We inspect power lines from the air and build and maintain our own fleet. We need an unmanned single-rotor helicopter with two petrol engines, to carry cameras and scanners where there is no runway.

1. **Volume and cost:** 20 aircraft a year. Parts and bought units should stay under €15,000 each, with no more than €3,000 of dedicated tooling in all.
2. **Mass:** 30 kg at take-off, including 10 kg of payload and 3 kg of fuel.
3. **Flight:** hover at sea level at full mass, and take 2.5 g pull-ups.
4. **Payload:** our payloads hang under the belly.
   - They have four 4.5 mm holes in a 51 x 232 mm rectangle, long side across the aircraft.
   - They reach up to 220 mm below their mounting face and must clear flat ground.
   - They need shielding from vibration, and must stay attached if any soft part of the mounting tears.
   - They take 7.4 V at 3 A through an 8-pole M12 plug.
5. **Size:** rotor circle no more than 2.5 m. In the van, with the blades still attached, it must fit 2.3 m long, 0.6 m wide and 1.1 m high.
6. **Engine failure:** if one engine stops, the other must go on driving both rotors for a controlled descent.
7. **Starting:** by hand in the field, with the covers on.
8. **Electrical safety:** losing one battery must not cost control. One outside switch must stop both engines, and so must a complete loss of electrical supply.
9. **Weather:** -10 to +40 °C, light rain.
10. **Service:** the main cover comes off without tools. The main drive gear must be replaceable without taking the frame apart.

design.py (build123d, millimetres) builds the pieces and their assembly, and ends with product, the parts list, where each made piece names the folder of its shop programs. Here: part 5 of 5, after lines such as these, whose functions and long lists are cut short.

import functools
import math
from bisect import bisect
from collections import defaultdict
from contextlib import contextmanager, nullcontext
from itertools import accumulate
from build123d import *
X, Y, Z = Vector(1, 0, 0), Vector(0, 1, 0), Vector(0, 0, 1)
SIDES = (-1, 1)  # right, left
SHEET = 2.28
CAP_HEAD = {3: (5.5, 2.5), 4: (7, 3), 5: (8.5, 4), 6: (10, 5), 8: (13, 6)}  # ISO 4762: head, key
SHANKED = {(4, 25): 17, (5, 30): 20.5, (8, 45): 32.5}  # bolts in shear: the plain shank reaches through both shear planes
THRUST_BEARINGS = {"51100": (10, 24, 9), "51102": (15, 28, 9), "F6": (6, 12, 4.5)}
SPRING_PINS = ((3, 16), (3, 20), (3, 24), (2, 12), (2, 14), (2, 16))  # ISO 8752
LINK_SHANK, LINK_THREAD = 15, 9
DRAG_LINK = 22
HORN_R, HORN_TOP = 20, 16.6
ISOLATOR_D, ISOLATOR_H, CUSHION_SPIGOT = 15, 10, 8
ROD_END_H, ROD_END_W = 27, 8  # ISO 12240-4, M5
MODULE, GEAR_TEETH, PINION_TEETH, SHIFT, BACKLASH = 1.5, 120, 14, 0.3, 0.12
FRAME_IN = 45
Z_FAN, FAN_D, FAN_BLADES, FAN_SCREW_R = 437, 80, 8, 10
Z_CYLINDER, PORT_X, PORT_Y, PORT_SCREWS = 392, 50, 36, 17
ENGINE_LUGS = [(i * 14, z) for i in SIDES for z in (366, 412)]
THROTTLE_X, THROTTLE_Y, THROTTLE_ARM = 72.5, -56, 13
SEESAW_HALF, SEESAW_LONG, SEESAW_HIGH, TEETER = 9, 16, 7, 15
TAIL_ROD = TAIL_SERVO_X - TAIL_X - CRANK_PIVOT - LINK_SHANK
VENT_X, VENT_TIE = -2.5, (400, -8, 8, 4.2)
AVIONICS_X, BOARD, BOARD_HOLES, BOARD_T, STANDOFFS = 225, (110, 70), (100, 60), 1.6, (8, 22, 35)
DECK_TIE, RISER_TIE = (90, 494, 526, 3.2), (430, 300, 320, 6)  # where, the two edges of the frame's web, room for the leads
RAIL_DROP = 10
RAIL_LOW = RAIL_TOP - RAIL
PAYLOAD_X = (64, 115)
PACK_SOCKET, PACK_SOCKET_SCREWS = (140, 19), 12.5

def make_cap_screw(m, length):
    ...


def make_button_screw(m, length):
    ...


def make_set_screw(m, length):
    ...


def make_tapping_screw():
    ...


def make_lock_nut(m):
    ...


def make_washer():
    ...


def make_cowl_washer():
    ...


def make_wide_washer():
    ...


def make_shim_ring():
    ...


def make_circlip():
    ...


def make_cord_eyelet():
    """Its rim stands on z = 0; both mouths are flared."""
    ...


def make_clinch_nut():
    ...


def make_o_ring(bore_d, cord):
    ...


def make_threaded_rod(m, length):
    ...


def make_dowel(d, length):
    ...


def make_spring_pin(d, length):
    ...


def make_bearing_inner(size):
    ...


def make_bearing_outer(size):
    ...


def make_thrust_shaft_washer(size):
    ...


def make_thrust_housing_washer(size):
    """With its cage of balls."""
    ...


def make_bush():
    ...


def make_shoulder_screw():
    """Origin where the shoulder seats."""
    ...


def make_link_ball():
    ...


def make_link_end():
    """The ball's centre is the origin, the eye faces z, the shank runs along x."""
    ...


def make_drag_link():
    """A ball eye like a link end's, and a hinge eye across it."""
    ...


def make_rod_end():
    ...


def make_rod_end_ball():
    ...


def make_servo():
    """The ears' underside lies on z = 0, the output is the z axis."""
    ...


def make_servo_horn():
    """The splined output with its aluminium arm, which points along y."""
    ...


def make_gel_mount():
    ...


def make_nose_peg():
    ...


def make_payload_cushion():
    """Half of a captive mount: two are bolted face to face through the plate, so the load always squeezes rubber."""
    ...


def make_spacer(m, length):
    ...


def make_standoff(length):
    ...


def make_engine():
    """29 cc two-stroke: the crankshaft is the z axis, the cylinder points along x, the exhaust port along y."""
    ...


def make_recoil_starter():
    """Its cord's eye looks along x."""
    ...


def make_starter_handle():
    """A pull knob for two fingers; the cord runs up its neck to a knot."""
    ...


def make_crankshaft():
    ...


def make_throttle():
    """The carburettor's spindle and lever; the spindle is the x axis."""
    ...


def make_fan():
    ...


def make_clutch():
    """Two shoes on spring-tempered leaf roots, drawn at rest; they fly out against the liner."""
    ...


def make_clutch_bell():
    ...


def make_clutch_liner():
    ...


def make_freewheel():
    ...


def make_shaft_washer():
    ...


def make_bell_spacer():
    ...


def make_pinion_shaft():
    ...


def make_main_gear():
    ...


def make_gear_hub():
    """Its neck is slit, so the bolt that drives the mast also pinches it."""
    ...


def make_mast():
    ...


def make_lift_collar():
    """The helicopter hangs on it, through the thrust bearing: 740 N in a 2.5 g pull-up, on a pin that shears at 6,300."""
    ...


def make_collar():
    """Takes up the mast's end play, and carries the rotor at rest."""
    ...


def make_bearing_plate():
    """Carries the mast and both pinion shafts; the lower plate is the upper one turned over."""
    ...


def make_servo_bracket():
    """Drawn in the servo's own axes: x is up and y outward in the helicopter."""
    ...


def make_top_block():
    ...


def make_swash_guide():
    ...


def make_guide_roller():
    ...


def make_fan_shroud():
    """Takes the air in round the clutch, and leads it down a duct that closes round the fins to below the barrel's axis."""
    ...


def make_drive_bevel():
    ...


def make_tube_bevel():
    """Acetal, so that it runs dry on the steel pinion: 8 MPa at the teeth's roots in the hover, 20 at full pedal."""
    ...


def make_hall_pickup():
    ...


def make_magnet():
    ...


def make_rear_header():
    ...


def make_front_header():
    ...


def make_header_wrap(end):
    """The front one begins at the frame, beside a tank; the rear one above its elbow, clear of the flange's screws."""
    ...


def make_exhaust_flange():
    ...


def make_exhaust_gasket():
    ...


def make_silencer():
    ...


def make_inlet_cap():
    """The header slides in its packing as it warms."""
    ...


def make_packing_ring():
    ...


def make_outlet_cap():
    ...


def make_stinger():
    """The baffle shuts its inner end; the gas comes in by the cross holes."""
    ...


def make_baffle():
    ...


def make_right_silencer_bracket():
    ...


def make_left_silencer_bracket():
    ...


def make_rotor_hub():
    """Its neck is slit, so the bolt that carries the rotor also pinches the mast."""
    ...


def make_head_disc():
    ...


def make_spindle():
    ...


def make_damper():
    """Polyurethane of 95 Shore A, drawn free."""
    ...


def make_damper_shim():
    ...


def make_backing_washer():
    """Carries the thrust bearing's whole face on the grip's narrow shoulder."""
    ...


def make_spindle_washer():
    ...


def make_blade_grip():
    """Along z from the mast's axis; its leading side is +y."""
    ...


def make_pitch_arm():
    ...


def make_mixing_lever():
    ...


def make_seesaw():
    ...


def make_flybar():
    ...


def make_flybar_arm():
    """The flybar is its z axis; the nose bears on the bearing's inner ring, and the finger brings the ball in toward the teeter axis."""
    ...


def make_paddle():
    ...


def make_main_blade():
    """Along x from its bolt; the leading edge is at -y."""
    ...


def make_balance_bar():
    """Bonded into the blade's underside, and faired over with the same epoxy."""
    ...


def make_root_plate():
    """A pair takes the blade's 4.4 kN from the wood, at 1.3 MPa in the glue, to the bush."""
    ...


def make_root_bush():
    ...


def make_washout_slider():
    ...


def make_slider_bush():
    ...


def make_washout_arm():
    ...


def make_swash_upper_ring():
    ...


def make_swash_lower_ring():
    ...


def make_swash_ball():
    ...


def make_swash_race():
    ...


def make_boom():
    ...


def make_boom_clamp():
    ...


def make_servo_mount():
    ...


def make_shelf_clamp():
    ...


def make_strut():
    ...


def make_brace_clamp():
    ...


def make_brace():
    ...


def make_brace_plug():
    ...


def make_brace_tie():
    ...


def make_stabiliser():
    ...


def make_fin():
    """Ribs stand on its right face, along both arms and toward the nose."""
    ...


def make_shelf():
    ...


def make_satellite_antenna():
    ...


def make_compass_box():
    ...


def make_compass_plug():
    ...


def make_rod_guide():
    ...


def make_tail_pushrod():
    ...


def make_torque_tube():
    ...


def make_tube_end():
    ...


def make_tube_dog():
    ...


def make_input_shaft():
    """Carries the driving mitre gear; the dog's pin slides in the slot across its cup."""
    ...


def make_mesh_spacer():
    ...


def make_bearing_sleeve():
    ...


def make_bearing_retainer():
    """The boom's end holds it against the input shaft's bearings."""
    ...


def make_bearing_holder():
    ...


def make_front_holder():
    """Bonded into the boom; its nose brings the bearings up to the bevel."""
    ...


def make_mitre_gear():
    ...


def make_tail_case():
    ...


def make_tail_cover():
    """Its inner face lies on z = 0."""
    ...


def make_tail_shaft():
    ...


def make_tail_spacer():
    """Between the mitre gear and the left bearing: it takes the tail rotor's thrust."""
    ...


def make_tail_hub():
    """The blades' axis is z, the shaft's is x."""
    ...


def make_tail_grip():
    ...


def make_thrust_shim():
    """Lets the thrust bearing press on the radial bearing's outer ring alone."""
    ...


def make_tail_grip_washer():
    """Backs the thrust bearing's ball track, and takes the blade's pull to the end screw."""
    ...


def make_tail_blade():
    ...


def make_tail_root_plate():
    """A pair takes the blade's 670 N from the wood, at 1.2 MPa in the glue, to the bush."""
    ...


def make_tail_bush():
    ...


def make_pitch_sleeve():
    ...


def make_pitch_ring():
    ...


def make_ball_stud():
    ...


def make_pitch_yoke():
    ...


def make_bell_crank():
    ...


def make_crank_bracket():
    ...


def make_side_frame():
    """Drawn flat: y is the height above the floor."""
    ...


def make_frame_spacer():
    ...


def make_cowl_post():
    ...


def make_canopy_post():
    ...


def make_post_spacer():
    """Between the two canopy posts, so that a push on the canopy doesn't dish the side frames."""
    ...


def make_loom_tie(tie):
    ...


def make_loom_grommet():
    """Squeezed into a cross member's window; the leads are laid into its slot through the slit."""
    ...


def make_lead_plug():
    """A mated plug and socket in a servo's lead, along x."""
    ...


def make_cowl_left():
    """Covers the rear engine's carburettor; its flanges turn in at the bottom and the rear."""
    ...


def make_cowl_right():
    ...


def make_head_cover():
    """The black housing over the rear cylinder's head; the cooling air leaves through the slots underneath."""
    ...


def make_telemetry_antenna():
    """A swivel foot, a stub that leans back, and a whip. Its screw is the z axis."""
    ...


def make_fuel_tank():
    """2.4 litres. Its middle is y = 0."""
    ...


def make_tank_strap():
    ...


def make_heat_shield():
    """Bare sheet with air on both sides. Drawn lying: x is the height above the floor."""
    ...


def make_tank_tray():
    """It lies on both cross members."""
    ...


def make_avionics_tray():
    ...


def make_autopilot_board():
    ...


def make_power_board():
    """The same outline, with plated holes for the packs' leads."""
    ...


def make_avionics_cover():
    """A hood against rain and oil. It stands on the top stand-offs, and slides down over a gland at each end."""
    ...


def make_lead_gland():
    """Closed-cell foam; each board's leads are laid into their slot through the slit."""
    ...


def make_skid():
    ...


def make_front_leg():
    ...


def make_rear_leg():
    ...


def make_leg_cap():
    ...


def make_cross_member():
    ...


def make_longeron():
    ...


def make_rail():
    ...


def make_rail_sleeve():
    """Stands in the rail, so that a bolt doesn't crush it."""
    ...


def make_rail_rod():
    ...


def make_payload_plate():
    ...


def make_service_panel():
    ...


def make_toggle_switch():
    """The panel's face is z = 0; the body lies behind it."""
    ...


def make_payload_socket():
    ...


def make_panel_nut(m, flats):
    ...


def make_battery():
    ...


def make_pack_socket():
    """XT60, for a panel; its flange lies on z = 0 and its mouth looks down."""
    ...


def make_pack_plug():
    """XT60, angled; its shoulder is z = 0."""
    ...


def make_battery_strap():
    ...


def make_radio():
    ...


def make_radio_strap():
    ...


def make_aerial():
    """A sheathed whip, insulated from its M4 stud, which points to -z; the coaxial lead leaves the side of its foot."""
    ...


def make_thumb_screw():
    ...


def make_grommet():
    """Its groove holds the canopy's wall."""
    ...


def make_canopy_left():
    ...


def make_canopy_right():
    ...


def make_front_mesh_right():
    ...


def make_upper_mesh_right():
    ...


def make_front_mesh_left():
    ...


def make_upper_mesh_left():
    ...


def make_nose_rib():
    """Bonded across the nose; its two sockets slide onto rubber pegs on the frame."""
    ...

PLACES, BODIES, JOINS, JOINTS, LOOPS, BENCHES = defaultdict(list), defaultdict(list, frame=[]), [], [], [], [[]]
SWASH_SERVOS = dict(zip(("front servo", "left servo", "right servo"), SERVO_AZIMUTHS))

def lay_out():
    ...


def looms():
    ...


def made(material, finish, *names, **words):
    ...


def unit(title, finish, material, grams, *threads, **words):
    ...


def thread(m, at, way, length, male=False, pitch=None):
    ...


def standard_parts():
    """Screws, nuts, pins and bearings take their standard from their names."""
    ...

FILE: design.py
def bought_units():
    engine, servo_unit = "two-stroke petrol engine 29 cc, 2.0 kW, with magneto, carburettor and recoil starter", "digital servo 40 x 20, 7.4 V, 3.2 N m, 4 A stall, with aluminium arm"
    ball_link, eye_link, rod_end = "ball link M3, nylon with a self-locking thread, steel ball", f"hinged ball link {DRAG_LINK} mm, nylon, with steel ball", "steel rod end with M5 female shank, ISO 12240-4"
    swivel, thin, pilot = "spherical plain bearing GE 15 FW, 15 x 30 x 16, PTFE-lined", "thin-section ball bearing 6807-2RS, 35 x 47 x 7", "miniature ball bearing MR106-ZZ, 6 x 10 x 3"
    units = {
        "Engine": unit(engine, "dark grey paint", "aluminium A380", 1350, *(thread(5, (x, side * FRAME_IN, z), Y * -side, 12) for x, z in ENGINE_LUGS for side in SIDES),
                       *(thread(5, (PORT_X + side * PORT_SCREWS, PORT_Y, Z_CYLINDER), -Y, 11) for side in SIDES)),
        "Recoil starter": unit(engine, "dark grey paint", "aluminium A380", 120),
        "Crankshaft": unit(engine, "bright steel", "steel", 380, *(thread(4, (side * FAN_SCREW_R, 0, Z_FAN), -Z, 10) for side in SIDES)),
        "Throttle lever": unit(engine, "brass", "brass", 5, thread(3, (THROTTLE_X, -THROTTLE_ARM, 0), -X, 4)),
        "Starter handle": unit("pull knob 24 mm for a 3 mm cord", "black plastic", "PA6", 5),
        "Exhaust gasket": unit("exhaust port gasket, graphite 1 mm, drawn squeezed to 0.8", "dark grey plastic", "graphite", 1.5),
        "Packing ring": unit("braided graphite packing cord 2 x 2, 450 C, drawn squeezed", "dark grey fabric", "graphite cord", 0.3),
        "O-ring 27.5x1.5": {"bought": "ORING 27.5x1.5", "finish": "black rubber", "material": "rubber NBR"},
        "Tail pushrod": unit("carbon pushrod 6 x 4 with M3 studs, cut to length", "black plastic", "carbon fibre", 26, thread(3, (0, 0, 0), -Z, 8.5, True), thread(3, (0, 0, -TAIL_ROD), Z, 8.5, True)),
        "Shim ring": unit("shim ring 6 x 12 x 1, steel, DIN 988", "bright steel", "steel", 0.67),
        "Circlip": unit("shaft circlip DIN 471 6 x 0.7, groove 5.7 x 0.8", "blackened steel", "spring steel", 0.1, flexible=True),
        "Cord eyelet": unit("flared cord eyelet for a 3 mm cord, 6 mm barrel", "nickel", "brass", 1.3),
        "Rail spacer": unit("aluminium round spacer M4 x 10, plain, outside 8", "aluminium", "aluminium 6061-T6", 1),
        "Freewheel": unit("drawn cup roller clutch with bearings HFL1022, 10 x 14 x 22", "bright steel", "bearing steel 100Cr6", 8),
        "Servo": unit(servo_unit, "black plastic", "PA6-GF30", 62),
        "Servo horn": unit(servo_unit, "aluminium", "aluminium 6061-T6", 3, thread(3, (0, HORN_R, HORN_TOP), -Z, 3.5)),
        "Link end": unit(ball_link, "black plastic", "PA6", 0.5, thread(3, (LINK_SHANK, 0, 0), -X, LINK_THREAD)),
        "Link ball": unit(ball_link, "bright steel", "steel", 1),
        "Drag link": unit(eye_link, "black plastic", "PA6", 0.8),
        "Drag link ball": unit(eye_link, "bright steel", "steel", 1),
        "Rod end": unit(rod_end, "zinc steel", "zinc steel", 12.2, thread(5, (ROD_END_H, 0, 0), -X, 11)),
        "Rod end ball": unit(rod_end, "chrome", "bearing steel", 3.8),
        "Swash race": unit(swivel, "bright steel", "bearing steel 100Cr6", 19),
        "Swash ball": unit(swivel, "chrome", "bearing steel 100Cr6", 30),
        "Bearing MR106 outer ring": unit(pilot, "bright steel", "bearing steel 100Cr6", 0.5),
        "Bearing MR106 inner ring": unit(pilot, "bright steel", "bearing steel 100Cr6", 0.3),
        "Bearing 6807 outer ring": unit(thin, "bright steel", "bearing steel 100Cr6", 18),
        "Bearing 6807 inner ring": unit(thin, "bright steel", "bearing steel 100Cr6", 10),
        "Pivot bush": unit("sintered bronze bush 4 x 6 x 6", "bronze", "sintered bronze", 0.7),
        "Slider bush": unit("wrapped bush, PTFE-lined, 15 x 17 x 14", "bronze", "steel", 5),
        "Shoulder screw": unit("shoulder screw 4 x 6.2, M3", "bright steel", "alloy steel 42CrMo4", 1.7, thread(3, (0, 0, 0), -Z, 5, True)),
        "Ball stud": unit("ball stud M3, 5 mm ball", "bright steel", "steel", 1, thread(3, (0, 0, 0), -Z, 5, True)),
        "Drive bevel": unit("straight bevel gear, module 1.5, 16 teeth, bore 10, hardened", "blackened steel", "steel C45", 24),
        "Tube bevel": unit("straight bevel gear, module 1.5, 24 teeth, bore 8, acetal", "white plastic", "acetal (POM)", 8),
        "Mitre gear": unit("straight mitre gear, module 1, 22 teeth, bore 8, hardened", "blackened steel", "steel C45", 13),
        "Hall pickup": unit("Hall speed sensor, 6 mm barrel, 5 V", "stainless steel", "stainless steel 304", 6),
        "Magnet": {"bought": "MAGNET 4x3", "finish": "nickel"},
        # Four gel mounts put the 0.3 kg stack at 13 Hz, under the rotor's 21 and 42 Hz: an eighth of the blades' beat gets through.
        "Gel mount": unit("silicone gel mount 15 x 10, two M4 studs, 0.5 N/mm", "grey rubber", "silicone", 5, thread(4, (0, 0, 0), -Z, 8, True), thread(4, (0, 0, ISOLATOR_H), Z, 8, True)),
        "Nose peg": unit("rubber buffer 15 x 10, one M4 stud", "black rubber", "rubber", 4, thread(4, (0, 0, 0), -Z, 8, True)),
        "Payload cushion": unit("bush mount 15 x 10 for M4, chloroprene with steel sleeve", "black rubber", "rubber CR", 4),
        "Wide washer M4": unit("large washer ISO 7093-1 M4, 4.3 x 12 x 1, steel", "bright steel", "steel", 0.8),
        "Pack socket": unit("panel socket XT60, 2 poles, 30 A", "black plastic", "PA6", 7, *(thread(3, (0, side * PACK_SOCKET_SCREWS, 0), Z, 4.5) for side in SIDES)),
        "Pack plug": unit("angled plug XT60, 2 poles, 30 A", "black plastic", "PA6", 5),
        "Lead plug": unit("servo plug and socket, 3 poles, with a safety clip", "black plastic", "PA6", 1.5),
        "Deck tie": unit("cable tie 2.5 x 160", "black plastic", "PA6", 0.3, flexible=True),
        "Riser tie": unit("cable tie 2.5 x 100", "black plastic", "PA6", 0.2, flexible=True),
        "Vent tie": unit("cable tie 2.5 x 100", "black plastic", "PA6", 0.2, flexible=True),
        "Grommet": unit("rubber grommet for a 9 mm hole, bore 5", "black rubber", "rubber", 1),
        "Thumb screw": unit("thumb screw M5 x 16, black knob", "black plastic", "steel", 4, thread(5, (0, 0, 0), -Z, 16, True)),
        "Fuel tank": unit("fuel tank 2.4 litres, with clunk and roll-over vent valve", "#3f5868 plastic", "HDPE", 190),
        "Tank strap": unit("cable tie 4.8 x 550", "black plastic", "PA6", 4, flexible=True),
        "Brace tie": unit("cable tie 3.6 x 140", "black plastic", "PA6", 0.4, flexible=True),
        "Battery": unit("lithium polymer pack 7.4 V 10 Ah, with protection and thermistor", "#d9b21c plastic", "lithium polymer", 520),
        "Battery strap": unit("hook-and-loop strap 16 x 330", "black fabric", "fabric", 5, flexible=True),
        "Radio": unit("data link and video transmitter 7.4 V 8 W", "#c9ccd0 paint", "aluminium 6061-T6", 540),
        "Radio strap": unit("hook-and-loop strap 18 x 450", "black fabric", "fabric", 7, flexible=True),
        "Aerial": unit("sleeve dipole aerial 150 mm with coaxial lead, insulated from its M4 mounting stud", "black rubber", "rubber", 18, thread(4, (0, 0, 0), -Z, 18, True)),
        "Telemetry antenna": unit("swivel whip antenna 868 MHz", "dark grey plastic", "ABS", 14),
        "Satellite antenna": unit("active GNSS antenna 70 mm, adhesive foot", "black plastic", "ABS", 70),
        "Compass box": unit("GNSS receiver and compass 5 V 0.5 W, adhesive foot", "black plastic", "ABS", 95),
        "Compass plug": unit("circular plug, 6 poles, push-pull", "white plastic", "PA6", 12),
        "Toggle switch": unit("toggle switch, 2 poles, 6 A", "bright steel", "PA6", 6, thread(6, (0, 0, 0), Z, 5, True, 0.75)),
        "Switch nut": unit("panel nut M6 x 0.75", "nickel", "brass", 0.5, thread(6, (0, 0, 0), Z, 2, False, 0.75)),
        "Payload socket": unit("circular panel socket M12, 8 poles, 2 A each", "nickel", "brass", 9, thread(12, (0, 0, 0), Z, 8, True, 1)),
        "Socket nut": unit("panel nut M12 x 1", "nickel", "brass", 1.4, thread(12, (0, 0, 0), Z, 2, False, 1)),
    }
    for d, length in SPRING_PINS:
        units[f"Spring pin {d}x{length}"] = unit(f"slotted spring pin ISO 8752 {d} x {length}, heavy duty", "blackened steel", "spring steel", round(0.0038 * d * d * length, 2))
    for (m, length), plain in SHANKED.items():
        grams = round(0.00617 * (m * m * (length - 0.2 * (length - plain)) + 0.8 * m * CAP_HEAD[m][0] ** 2), 1)
        units[f"Shanked bolt M{m}x{length}"] = unit(f"short-thread cap screw M{m} x {length}, class 12.9, plain for {plain:g}", "blackened steel", "alloy steel 42CrMo4", grams, thread(m, (0, 0, -plain), -Z, length - plain, True))
    for name, metres in (("Rear header", 0.8), ("Front header", 1.2)):
        units[name + " wrap"] = unit(f"exhaust wrap, woven glass tape band 50 x 1.5, 650 C, {metres} m, half lapped and wired", "light grey fabric", "webbing", round(40 * metres))
    for high in STANDOFFS:
        units[f"Standoff {high}"] = unit(f"hexagon standoff M3 x {high}, male and female", "aluminium", "aluminium 6061-T6", 0.07 * high, thread(3, (0, 0, 0), -Z, 5, True), thread(3, (0, 0, high), -Z, 6.5))
    for size, (d, outer, high) in THRUST_BEARINGS.items():
        for washer, share in (("housing", 0.62), ("shaft", 0.38)):
            units[f"Thrust bearing {size} {washer} washer"] = unit(f"axial ball bearing {size} ({d} x {outer} x {high})", "ground steel", "bearing steel 100Cr6", round(share * 0.0048 * (outer ** 2 - d ** 2) * high, 1))
    return units


def made_pieces():
    black, bright, gold = "#17191c anodised aluminium", "aluminium", "#a58a52 anodised aluminium"
    return {
        **made("aluminium 6061-T6", black, "Side frame", "Bearing plate", "Servo bracket", "Top block", "Swash guide", "Frame spacer", "Cross member", "Cowl post", "Canopy post", "Post spacer", "Tank tray", "Avionics tray",
               "Payload plate", "Service panel", "Boom", "Boom clamp", "Shelf clamp", "Brace clamp", "Shelf", "Tail case", "Tail cover", "Crank bracket"),
        **made("aluminium 6061-T6", bright, "Skid", "Front leg", "Rear leg", "Leg cap", "Rail", "Rail rod", "Rail sleeve", "Brace", "Brace plug", "Strut", "Longeron", "Bearing holder", "Front holder", "Fan", "Root bush", "Tail spacer",
               "Tail bush", "Bearing sleeve", "Bearing retainer", "Silencer", "Right silencer bracket", "Left silencer bracket", "Inlet cap", "Outlet cap", "Stinger", "Baffle"),
        **made("aluminium 6061-T6", gold, "Servo mount"),
        **made("aluminium 7075-T6", black, "Rotor hub", "Swash upper ring", "Swash lower ring", "Washout slider", "Washout arm", "Mixing lever", "Flybar arm", "Gear hub", "Tail grip", "Pitch ring", "Pitch yoke", "Bell crank", "Tail root plate"),
        **made("aluminium 7075-T6", gold, "Blade grip", "Pitch arm", "Root plate"),
        **made("aluminium 7075-T6", bright, "Seesaw", "Head disc", "Clutch bell"),
        **made("aluminium 7075-T6", "white paint", "Fin", "Stabiliser"),
        **made("aluminium 5052-H32", "#2b2f33 paint", "Cowl left", "Cowl right"),
        **made("aluminium 5052-H32", "aluminium", "Heat shield"),
        **made("alloy steel 42CrMo4", "blackened steel", "Mast", "Spindle", "Clutch", "Tail hub", "Tube end", "Collar", "Lift collar", "Spindle washer", "Backing washer", "Thrust shim", "Damper shim", "Shaft washer", "Bell spacer",
               "Tube dog", "Input shaft", "Mesh spacer", "Tail grip washer"),
        **made("case-hardening steel 16MnCr5", "blackened steel", "Pinion shaft"),
        **made("hardened shaft steel", "ground steel", "Tail shaft"),
        **made("stainless steel 304", "stainless steel", "Flybar", "Torque tube", "Front header", "Rear header", "Exhaust flange"),
        **made("phosphor bronze", "bronze", "Pitch sleeve"),
        **made("acetal (POM)", "white plastic", "Main gear", "Guide roller"),
        **made("phenolic laminate", "brown plastic", "Clutch liner"),
        **made("rubber NBR", "black rubber", "Loom grommet"),
        **made("TPU", "black rubber", "Damper"),
        **made("foam", "black rubber", "Lead gland"),
        **made("ash", "#3a3f47 paint", "Tail blade"),
        **made("spruce", "#3a3f47 paint", "Main blade"),
        **made("stainless steel 304", "#3a3f47 paint", "Balance bar"),
        **made("ABS", "white paint", "Canopy left", "Canopy right"),
        **made("PA12", "black plastic", "Fan shroud", "Head cover", "Avionics cover", "Nose rib", "Rod guide"),
        **made("PA12", "#3a3f47 plastic", "Paddle", "Front mesh left", "Front mesh right"),
        **made("PA12", "#a9adb3 plastic", "Upper mesh left", "Upper mesh right"),
        **made("FR4", "green", "Power board", "Autopilot board"),
    }


def copies(name, piece):
    return [place * piece for place in PLACES[name]]


if __name__ == "__main__":
    lay_out()
    assembly = Compound(children=[
        *copies("Bearing plate", make_bearing_plate()),  # Bearing plate
        *copies("Servo bracket", make_servo_bracket()),  # Servo bracket
        *copies("Mast", make_mast()),  # Mast
        *copies("Lift collar", make_lift_collar()),  # Lift collar
        *copies("Top block", make_top_block()),  # Top block
        *copies("Collar", make_collar()),  # Collar
        *copies("Gear hub", make_gear_hub()),  # Gear hub
        *copies("Main gear", make_main_gear()),  # Main gear
        *copies("Pinion shaft", make_pinion_shaft()),  # Pinion shaft
        *copies("Shaft washer", make_shaft_washer()),  # Shaft washer
        *copies("Bell spacer", make_bell_spacer()),  # Bell spacer
        *copies("Clutch bell", make_clutch_bell()),  # Clutch bell
        *copies("Clutch liner", make_clutch_liner()),  # Clutch liner
        *copies("Fan", make_fan()),  # Fan
        *copies("Clutch", make_clutch()),  # Clutch
        *copies("Fan shroud", make_fan_shroud()),  # Fan shroud
        *copies("Side frame", make_side_frame()),  # Side frame
        *copies("Cowl post", make_cowl_post()),  # Cowl post
        *copies("Post spacer", make_post_spacer()),  # Post spacer
        *copies("Canopy post", make_canopy_post()),  # Canopy post
        *copies("Cross member", make_cross_member()),  # Cross member
        *copies("Loom grommet", make_loom_grommet()),  # Loom grommet
        *copies("Frame spacer", make_frame_spacer()),  # Frame spacer
        *copies("Exhaust flange", make_exhaust_flange()),  # Exhaust flange
        *copies("Rear header", make_rear_header()),  # Rear header
        *copies("Front header", make_front_header()),  # Front header
        *copies("Head cover", make_head_cover()),  # Head cover
        *copies("Cowl right", make_cowl_right()),  # Cowl right
        *copies("Tank tray", make_tank_tray()),  # Tank tray
        *copies("Heat shield", make_heat_shield()),  # Heat shield
        *copies("Cowl left", make_cowl_left()),  # Cowl left
        *copies("Longeron", make_longeron()),  # Longeron
        *copies("Skid", make_skid()),  # Skid
        *copies("Rear leg", make_rear_leg()),  # Rear leg
        *copies("Front leg", make_front_leg()),  # Front leg
        *copies("Leg cap", make_leg_cap()),  # Leg cap
        *copies("Payload plate", make_payload_plate()),  # Payload plate
        *copies("Rail rod", make_rail_rod()),  # Rail rod
        *copies("Rail", make_rail()),  # Rail
        *copies("Rail sleeve", make_rail_sleeve()),  # Rail sleeve
        *copies("Service panel", make_service_panel()),  # Service panel
        *copies("Boom", make_boom()),  # Boom
        *copies("Boom clamp", make_boom_clamp()),  # Boom clamp
        *copies("Servo mount", make_servo_mount()),  # Servo mount
        *copies("Rod guide", make_rod_guide()),  # Rod guide
        *copies("Shelf clamp", make_shelf_clamp()),  # Shelf clamp
        *copies("Brace clamp", make_brace_clamp()),  # Brace clamp
        *copies("Torque tube", make_torque_tube()),  # Torque tube
        *copies("Tube end", make_tube_end()),  # Tube end
        *copies("Tube dog", make_tube_dog()),  # Tube dog
        *copies("Mesh spacer", make_mesh_spacer()),  # Mesh spacer
        *copies("Bearing sleeve", make_bearing_sleeve()),  # Bearing sleeve
        *copies("Front holder", make_front_holder()),  # Front holder
        *copies("Bearing holder", make_bearing_holder()),  # Bearing holder
        *copies("Tail case", make_tail_case()),  # Tail case
        *copies("Input shaft", make_input_shaft()),  # Input shaft
        *copies("Bearing retainer", make_bearing_retainer()),  # Bearing retainer
        *copies("Tail shaft", make_tail_shaft()),  # Tail shaft
        *copies("Tail spacer", make_tail_spacer()),  # Tail spacer
        *copies("Tail cover", make_tail_cover()),  # Tail cover
        *copies("Fin", make_fin()),  # Fin
        *copies("Pitch ring", make_pitch_ring()),  # Pitch ring
        *copies("Pitch sleeve", make_pitch_sleeve()),  # Pitch sleeve
        *copies("Pitch yoke", make_pitch_yoke()),  # Pitch yoke
        *copies("Crank bracket", make_crank_bracket()),  # Crank bracket
        *copies("Bell crank", make_bell_crank()),  # Bell crank
        *copies("Tail hub", make_tail_hub()),  # Tail hub
        *copies("Tail grip", make_tail_grip()),  # Tail grip
        *copies("Thrust shim", make_thrust_shim()),  # Thrust shim
        *copies("Tail blade", make_tail_blade()),  # Tail blade
        *copies("Tail root plate", make_tail_root_plate()),  # Tail root plate
        *copies("Tail bush", make_tail_bush()),  # Tail bush
        *copies("Strut", make_strut()),  # Strut
        *copies("Stabiliser", make_stabiliser()),  # Stabiliser
        *copies("Shelf", make_shelf()),  # Shelf
        *copies("Brace", make_brace()),  # Brace
        *copies("Brace plug", make_brace_plug()),  # Brace plug
        *copies("Silencer", make_silencer()),  # Silencer
        *copies("Right silencer bracket", make_right_silencer_bracket()),  # Right silencer bracket
        *copies("Inlet cap", make_inlet_cap()),  # Inlet cap
        *copies("Outlet cap", make_outlet_cap()),  # Outlet cap
        *copies("Stinger", make_stinger()),  # Stinger
        *copies("Baffle", make_baffle()),  # Baffle
        *copies("Left silencer bracket", make_left_silencer_bracket()),  # Left silencer bracket
        *copies("Swash guide", make_swash_guide()),  # Swash guide
        *copies("Swash lower ring", make_swash_lower_ring()),  # Swash lower ring
        *copies("Guide roller", make_guide_roller()),  # Guide roller
        *copies("Swash upper ring", make_swash_upper_ring()),  # Swash upper ring
        *copies("Washout slider", make_washout_slider()),  # Washout slider
        *copies("Washout arm", make_washout_arm()),  # Washout arm
        *copies("Rotor hub", make_rotor_hub()),  # Rotor hub
        *copies("Damper", make_damper()),  # Damper
        *copies("Spindle", make_spindle()),  # Spindle
        *copies("Damper shim", make_damper_shim()),  # Damper shim
        *copies("Blade grip", make_blade_grip()),  # Blade grip
        *copies("Backing washer", make_backing_washer()),  # Backing washer
        *copies("Spindle washer", make_spindle_washer()),  # Spindle washer
        *copies("Seesaw", make_seesaw()),  # Seesaw
        *copies("Head disc", make_head_disc()),  # Head disc
        *copies("Flybar", make_flybar()),  # Flybar
        *copies("Flybar arm", make_flybar_arm()),  # Flybar arm
        *copies("Paddle", make_paddle()),  # Paddle
        *copies("Pitch arm", make_pitch_arm()),  # Pitch arm
        *copies("Mixing lever", make_mixing_lever()),  # Mixing lever
        *copies("Avionics tray", make_avionics_tray()),  # Avionics tray
        *copies("Power board", make_power_board()),  # Power board
        *copies("Autopilot board", make_autopilot_board()),  # Autopilot board
        *copies("Avionics cover", make_avionics_cover()),  # Avionics cover
        *copies("Lead gland", make_lead_gland()),  # Lead gland
        *copies("Main blade", make_main_blade()),  # Main blade
        *copies("Balance bar", make_balance_bar()),  # Balance bar
        *copies("Root plate", make_root_plate()),  # Root plate
        *copies("Root bush", make_root_bush()),  # Root bush
        *copies("Canopy right", make_canopy_right()),  # Canopy right
        *copies("Front mesh right", make_front_mesh_right()),  # Front mesh right
        *copies("Upper mesh right", make_upper_mesh_right()),  # Upper mesh right
        *copies("Nose rib", make_nose_rib()),  # Nose rib
        *copies("Canopy left", make_canopy_left()),  # Canopy left
        *copies("Front mesh left", make_front_mesh_left()),  # Front mesh left
        *copies("Upper mesh left", make_upper_mesh_left()),  # Upper mesh left
        *copies("Hall pickup", make_hall_pickup()),  # Hall pickup
        *copies("Servo", make_servo()),  # Servo
        *copies("Servo horn", make_servo_horn()),  # Servo horn
        *copies("Spring pin 3x24", make_spring_pin(3, 24)),  # Spring pin 3x24
        *copies("Thrust bearing 51102 housing washer", make_thrust_housing_washer("51102")),  # Thrust bearing 51102 housing washer
        *copies("Thrust bearing 51102 shaft washer", make_thrust_shaft_washer("51102")),  # Thrust bearing 51102 shaft washer
        *copies("Magnet", make_magnet()),  # Magnet
        *copies("Drive bevel", make_drive_bevel()),  # Drive bevel
        *copies("Spring pin 3x16", make_spring_pin(3, 16)),  # Spring pin 3x16
        *copies("Freewheel", make_freewheel()),  # Freewheel
        *copies("Shim ring", make_shim_ring()),  # Shim ring
        *copies("Circlip", make_circlip()),  # Circlip
        *copies("Engine", make_engine()),  # Engine
        *copies("Recoil starter", make_recoil_starter()),  # Recoil starter
        *copies("Crankshaft", make_crankshaft()),  # Crankshaft
        *copies("Throttle lever", make_throttle()),  # Throttle lever
        *copies("Deck tie", make_loom_tie(DECK_TIE)),  # Deck tie
        *copies("Riser tie", make_loom_tie(RISER_TIE)),  # Riser tie
        *copies("Vent tie", make_loom_tie(VENT_TIE)),  # Vent tie
        *copies("Link end", make_link_end()),  # Link end
        *copies("Link ball", make_link_ball()),  # Link ball
        *copies("Starter handle", make_starter_handle()),  # Starter handle
        *copies("Cord eyelet", make_cord_eyelet()),  # Cord eyelet
        *copies("Gel mount", make_gel_mount()),  # Gel mount
        *copies("Nose peg", make_nose_peg()),  # Nose peg
        *copies("Exhaust gasket", make_exhaust_gasket()),  # Exhaust gasket
        *copies("Rear header wrap", make_header_wrap(-1)),  # Rear header wrap
        *copies("Front header wrap", make_header_wrap(1)),  # Front header wrap
        *copies("Fuel tank", make_fuel_tank()),  # Fuel tank
        *copies("Tank strap", make_tank_strap()),  # Tank strap
        *copies("Payload cushion", make_payload_cushion()),  # Payload cushion
        *copies("Wide washer M4", make_wide_washer()),  # Wide washer M4
        *copies("Battery", make_battery()),  # Battery
        *copies("Battery strap", make_battery_strap()),  # Battery strap
        *copies("Pack socket", make_pack_socket()),  # Pack socket
        *copies("Pack plug", make_pack_plug()),  # Pack plug
        *copies("Toggle switch", make_toggle_switch()),  # Toggle switch
        *copies("Switch nut", make_panel_nut(6, 8)),  # Switch nut
        *copies("Payload socket", make_payload_socket()),  # Payload socket
        *copies("Socket nut", make_panel_nut(12, 15)),  # Socket nut
        *copies("Aerial", make_aerial()),  # Aerial
        *copies("Radio", make_radio()),  # Radio
        *copies("Radio strap", make_radio_strap()),  # Radio strap
        *copies("Rail spacer", make_spacer(4, RAIL_DROP)),  # Rail spacer
        *copies("O-ring 27.5x1.5", make_o_ring(27.5, 1.5)),  # O-ring 27.5x1.5
        *copies("Tube bevel", make_tube_bevel()),  # Tube bevel
        *copies("Spring pin 3x20", make_spring_pin(3, 20)),  # Spring pin 3x20
        *copies("Spring pin 2x16", make_spring_pin(2, 16)),  # Spring pin 2x16
        *copies("Mitre gear", make_mitre_gear()),  # Mitre gear
        *copies("Spring pin 2x14", make_spring_pin(2, 14)),  # Spring pin 2x14
        *copies("Ball stud", make_ball_stud()),  # Ball stud
        *copies("Pivot bush", make_bush()),  # Pivot bush
        *copies("Shoulder screw", make_shoulder_screw()),  # Shoulder screw
        *copies("Spring pin 2x12", make_spring_pin(2, 12)),  # Spring pin 2x12
        *copies("Thrust bearing F6 housing washer", make_thrust_housing_washer("F6")),  # Thrust bearing F6 housing washer
        *copies("Thrust bearing F6 shaft washer", make_thrust_shaft_washer("F6")),  # Thrust bearing F6 shaft washer
        *copies("Tail grip washer", make_tail_grip_washer()),  # Tail grip washer
        *copies("Drag link", make_drag_link()),  # Drag link
        *copies("Drag link ball", make_link_ball()),  # Drag link ball
        *copies("Tail pushrod", make_tail_pushrod()),  # Tail pushrod
        *copies("Satellite antenna", make_satellite_antenna()),  # Satellite antenna
        *copies("Compass box", make_compass_box()),  # Compass box
        *copies("Compass plug", make_compass_plug()),  # Compass plug
        *copies("Rod end", make_rod_end()),  # Rod end
        *copies("Rod end ball", make_rod_end_ball()),  # Rod end ball
        *copies("Brace tie", make_brace_tie()),  # Brace tie
        *copies("Packing ring", make_packing_ring()),  # Packing ring
        *copies("Telemetry antenna", make_telemetry_antenna()),  # Telemetry antenna
        *copies("Lead plug", make_lead_plug()),  # Lead plug
        *copies("Bearing 6807 outer ring", make_bearing_outer("6807")),  # Bearing 6807 outer ring
        *copies("Bearing 6807 inner ring", make_bearing_inner("6807")),  # Bearing 6807 inner ring
        *copies("Swash race", make_swash_race()),  # Swash race
        *copies("Swash ball", make_swash_ball()),  # Swash ball
        *copies("Slider bush", make_slider_bush()),  # Slider bush
        *copies("Thrust bearing 51100 housing washer", make_thrust_housing_washer("51100")),  # Thrust bearing 51100 housing washer
        *copies("Thrust bearing 51100 shaft washer", make_thrust_shaft_washer("51100")),  # Thrust bearing 51100 shaft washer
        *copies("Standoff 8", make_standoff(8)),  # Standoff 8
        *copies("Standoff 22", make_standoff(22)),  # Standoff 22
        *copies("Standoff 35", make_standoff(35)),  # Standoff 35
        *copies("Grommet", make_grommet()),  # Grommet
        *copies("Thumb screw", make_thumb_screw()),  # Thumb screw
        *copies("Bearing 6000 inner ring", make_bearing_inner("6000")),  # Bearing 6000 inner ring
        *copies("Bearing 6000 outer ring", make_bearing_outer("6000")),  # Bearing 6000 outer ring
        *copies("Bearing 6002 inner ring", make_bearing_inner("6002")),  # Bearing 6002 inner ring
        *copies("Bearing 6002 outer ring", make_bearing_outer("6002")),  # Bearing 6002 outer ring
        *copies("Bearing 608 inner ring", make_bearing_inner("608")),  # Bearing 608 inner ring
        *copies("Bearing 608 outer ring", make_bearing_outer("608")),  # Bearing 608 outer ring
        *copies("Bearing 685 inner ring", make_bearing_inner("685")),  # Bearing 685 inner ring
        *copies("Bearing 685 outer ring", make_bearing_outer("685")),  # Bearing 685 outer ring
        *copies("Bearing 686 inner ring", make_bearing_inner("686")),  # Bearing 686 inner ring
        *copies("Bearing 686 outer ring", make_bearing_outer("686")),  # Bearing 686 outer ring
        *copies("Bearing 688 inner ring", make_bearing_inner("688")),  # Bearing 688 inner ring
        *copies("Bearing 688 outer ring", make_bearing_outer("688")),  # Bearing 688 outer ring
        *copies("Bearing 6800 inner ring", make_bearing_inner("6800")),  # Bearing 6800 inner ring
        *copies("Bearing 6800 outer ring", make_bearing_outer("6800")),  # Bearing 6800 outer ring
        *copies("Bearing 6900 inner ring", make_bearing_inner("6900")),  # Bearing 6900 inner ring
        *copies("Bearing 6900 outer ring", make_bearing_outer("6900")),  # Bearing 6900 outer ring
        *copies("Bearing MR106 inner ring", make_bearing_inner("MR106")),  # Bearing MR106 inner ring
        *copies("Bearing MR106 outer ring", make_bearing_outer("MR106")),  # Bearing MR106 outer ring
        *copies("Button screw M3x10", make_button_screw(3, 10)),  # Button screw M3x10
        *copies("Button screw M3x6", make_button_screw(3, 6)),  # Button screw M3x6
        *copies("Cap screw M3x10", make_cap_screw(3, 10)),  # Cap screw M3x10
        *copies("Cap screw M3x12", make_cap_screw(3, 12)),  # Cap screw M3x12
        *copies("Cap screw M3x16", make_cap_screw(3, 16)),  # Cap screw M3x16
        *copies("Cap screw M3x20", make_cap_screw(3, 20)),  # Cap screw M3x20
        *copies("Cap screw M3x25", make_cap_screw(3, 25)),  # Cap screw M3x25
        *copies("Cap screw M3x6", make_cap_screw(3, 6)),  # Cap screw M3x6
        *copies("Cap screw M3x8", make_cap_screw(3, 8)),  # Cap screw M3x8
        *copies("Cap screw M4x10", make_cap_screw(4, 10)),  # Cap screw M4x10

        *copies("Cap screw M4x12", make_cap_screw(4, 12)),  # Cap screw M4x12
        *copies("Cap screw M4x16", make_cap_screw(4, 16)),  # Cap screw M4x16
        *copies("Cap screw M4x20", make_cap_screw(4, 20)),  # Cap screw M4x20
        *copies("Cap screw M4x30", make_cap_screw(4, 30)),  # Cap screw M4x30
        *copies("Cap screw M4x35", make_cap_screw(4, 35)),  # Cap screw M4x35
        *copies("Cap screw M4x40", make_cap_screw(4, 40)),  # Cap screw M4x40
        *copies("Cap screw M4x8", make_cap_screw(4, 8)),  # Cap screw M4x8
        *copies("Cap screw M5x10", make_cap_screw(5, 10)),  # Cap screw M5x10
        *copies("Cap screw M5x12", make_cap_screw(5, 12)),  # Cap screw M5x12
        *copies("Cap screw M5x16", make_cap_screw(5, 16)),  # Cap screw M5x16
        *copies("Cap screw M5x20", make_cap_screw(5, 20)),  # Cap screw M5x20
        *copies("Cap screw M5x35", make_cap_screw(5, 35)),  # Cap screw M5x35
        *copies("Cap screw M6x16", make_cap_screw(6, 16)),  # Cap screw M6x16
        *copies("Clinch nut M3", make_clinch_nut()),  # Clinch nut M3
        *copies("Dowel 3x10", make_dowel(3, 10)),  # Dowel 3x10
        *copies("Dowel 3x30", make_dowel(3, 30)),  # Dowel 3x30
        *copies("Link rod 23", make_threaded_rod(3, 23)),  # Link rod 23
        *copies("Link rod 54", make_threaded_rod(3, 54)),  # Link rod 54
        *copies("Link rod 61", make_threaded_rod(3, 61)),  # Link rod 61
        *copies("Link rod 73", make_threaded_rod(3, 73)),  # Link rod 73
        *copies("Link rod 79", make_threaded_rod(3, 79)),  # Link rod 79
        *copies("Lock nut M3", make_lock_nut(3)),  # Lock nut M3
        *copies("Lock nut M4", make_lock_nut(4)),  # Lock nut M4
        *copies("Lock nut M5", make_lock_nut(5)),  # Lock nut M5
        *copies("Lock nut M8", make_lock_nut(8)),  # Lock nut M8
        *copies("Set screw M3x4", make_set_screw(3, 4)),  # Set screw M3x4
        *copies("Set screw M4x10", make_set_screw(4, 10)),  # Set screw M4x10
        *copies("Set screw M4x5", make_set_screw(4, 5)),  # Set screw M4x5
        *copies("Set screw M5x10", make_set_screw(5, 10)),  # Set screw M5x10
        *copies("Shanked bolt M4x25", make_cap_screw(4, 25)),  # Shanked bolt M4x25
        *copies("Shanked bolt M5x30", make_cap_screw(5, 30)),  # Shanked bolt M5x30
        *copies("Shanked bolt M8x45", make_cap_screw(8, 45)),  # Shanked bolt M8x45
        *copies("Stud M5x20", make_threaded_rod(5, 20)),  # Stud M5x20
        *copies("Tapping screw 2.9x9.5", make_tapping_screw()),  # Tapping screw 2.9x9.5
        *copies("Washer M3", make_washer()),  # Washer M3
        *copies("Washer M4", make_cowl_washer()),  # Washer M4
    ])
    reduction, tail_step = GEAR_TEETH / PINION_TEETH, 16 / 24
    servos = [*SWASH_SERVOS, "front throttle servo", "rear throttle servo", "tail servo"]
    product = {
        "name": "Twin-engine unmanned helicopter",
        "yearly": 20,
        "pieces": {**made_pieces(), **standard_parts(), **bought_units()},
        "bodies": dict(BODIES),
        "joins": JOINS,
        "joints": JOINTS,
        "loops": LOOPS,
        "stops": [{"joint": "teeter", "at": side * TEETER, "between": ["Seesaw-1", "Rotor hub-1"]} for side in SIDES],
        "couples": [{"follows": "rear pinion", "drive": "rotor", "ratio": reduction, "between": ["Pinion shaft-1", "Main gear-1"]},
                    {"follows": "front pinion", "drive": "rotor", "ratio": reduction, "between": ["Pinion shaft-2", "Main gear-1"]},
                    {"follows": "torque tube", "drive": "rear pinion", "ratio": tail_step, "between": ["Tube bevel-1", "Drive bevel-1"]},
                    {"follows": "tail input", "drive": "torque tube", "ratio": 1, "between": ["Input shaft-1", "Spring pin 2x12-1"]},  # the dog's pin in its slot
                    {"follows": "tail rotor", "drive": "tail input", "ratio": 1, "between": ["Mitre gear-2", "Mitre gear-1"]}],
        # Both engines drive the rotor, each with 1.69 N m at most through 120 : 14, less 3% in the gears; only the rear one is named
        "drives": [{"joint": "rotor", "by": ["Engine-1", "Crankshaft-1"], "rated": 25, "peak": 28, "speed": 7500},
                   *({"joint": name, "by": [f"Servo-{k}", f"Servo horn-{k}"], "rated": 1.1, "peak": 3.2, "speed": 460} for k, name in enumerate(servos, 1))],
        "tools": [{"on": "Payload plate-1", "at": [sum(PAYLOAD_X) / 2, 0, RAIL_LOW - SHEET - ISOLATOR_H], "payload_kg": 10}],
        "carries": [{"on": ["Payload plate-1"], "newtons": 98}],
        "balances": True,
        # Rails: two 7.4 V packs, each behind its plug, a 30 A fuse and an ideal diode on the power board; either alone carries the 28.6 A peak. Two MOSFETs feed
        #   the 7.4 V bus (six servos of 4 A stall, radio 1.1 A and payload socket 3 A, a lead and a fuse each) and its 5 V regulator (0.5 A).
        #   The master switch on the service panel closes to turn them off, so a broken wire leaves the bus on.
        #   5 V goes by the link to the autopilot board, which makes 3.3 V and feeds the compass and three Hall pickups (mast and both flywheels), a lead each.
        # Servo pulses come back over the link. The radio has a supply lead, a serial lead, a video and control lead from the payload socket, and four aerial leads.
        # Stop: a relay's normally closed contacts short both magnetos unless the bus is up and the autopilot holds RUN; the second switch on the panel shorts them too.
        #   Each magneto's lead has a second core to its crankcase.
        "cables": looms(),
        "order": BENCHES[0],
        "show": [{"move": {"front throttle servo": 20, "rear throttle servo": 20, "rotor": 180}, "seconds": 1},
                 {"move": {"rotor": 540, "front servo": -25, "left servo": -25, "right servo": -25, "tail servo": 10}, "seconds": 1.5, "steady": True},
                 {"move": {"rotor": 1080, "front servo": 15, "left servo": -15, "right servo": -15, "tail servo": -10, "teeter": 6}, "seconds": 2, "steady": True},
                 {"move": {"rotor": 1440, "front servo": 0, "left servo": 0, "right servo": 0, "tail servo": 0, "teeter": 0, "front throttle servo": 0, "rear throttle servo": 0}, "seconds": 1.5}],
        "spec": {"grams": 17000, "volts": 7.4},
    }
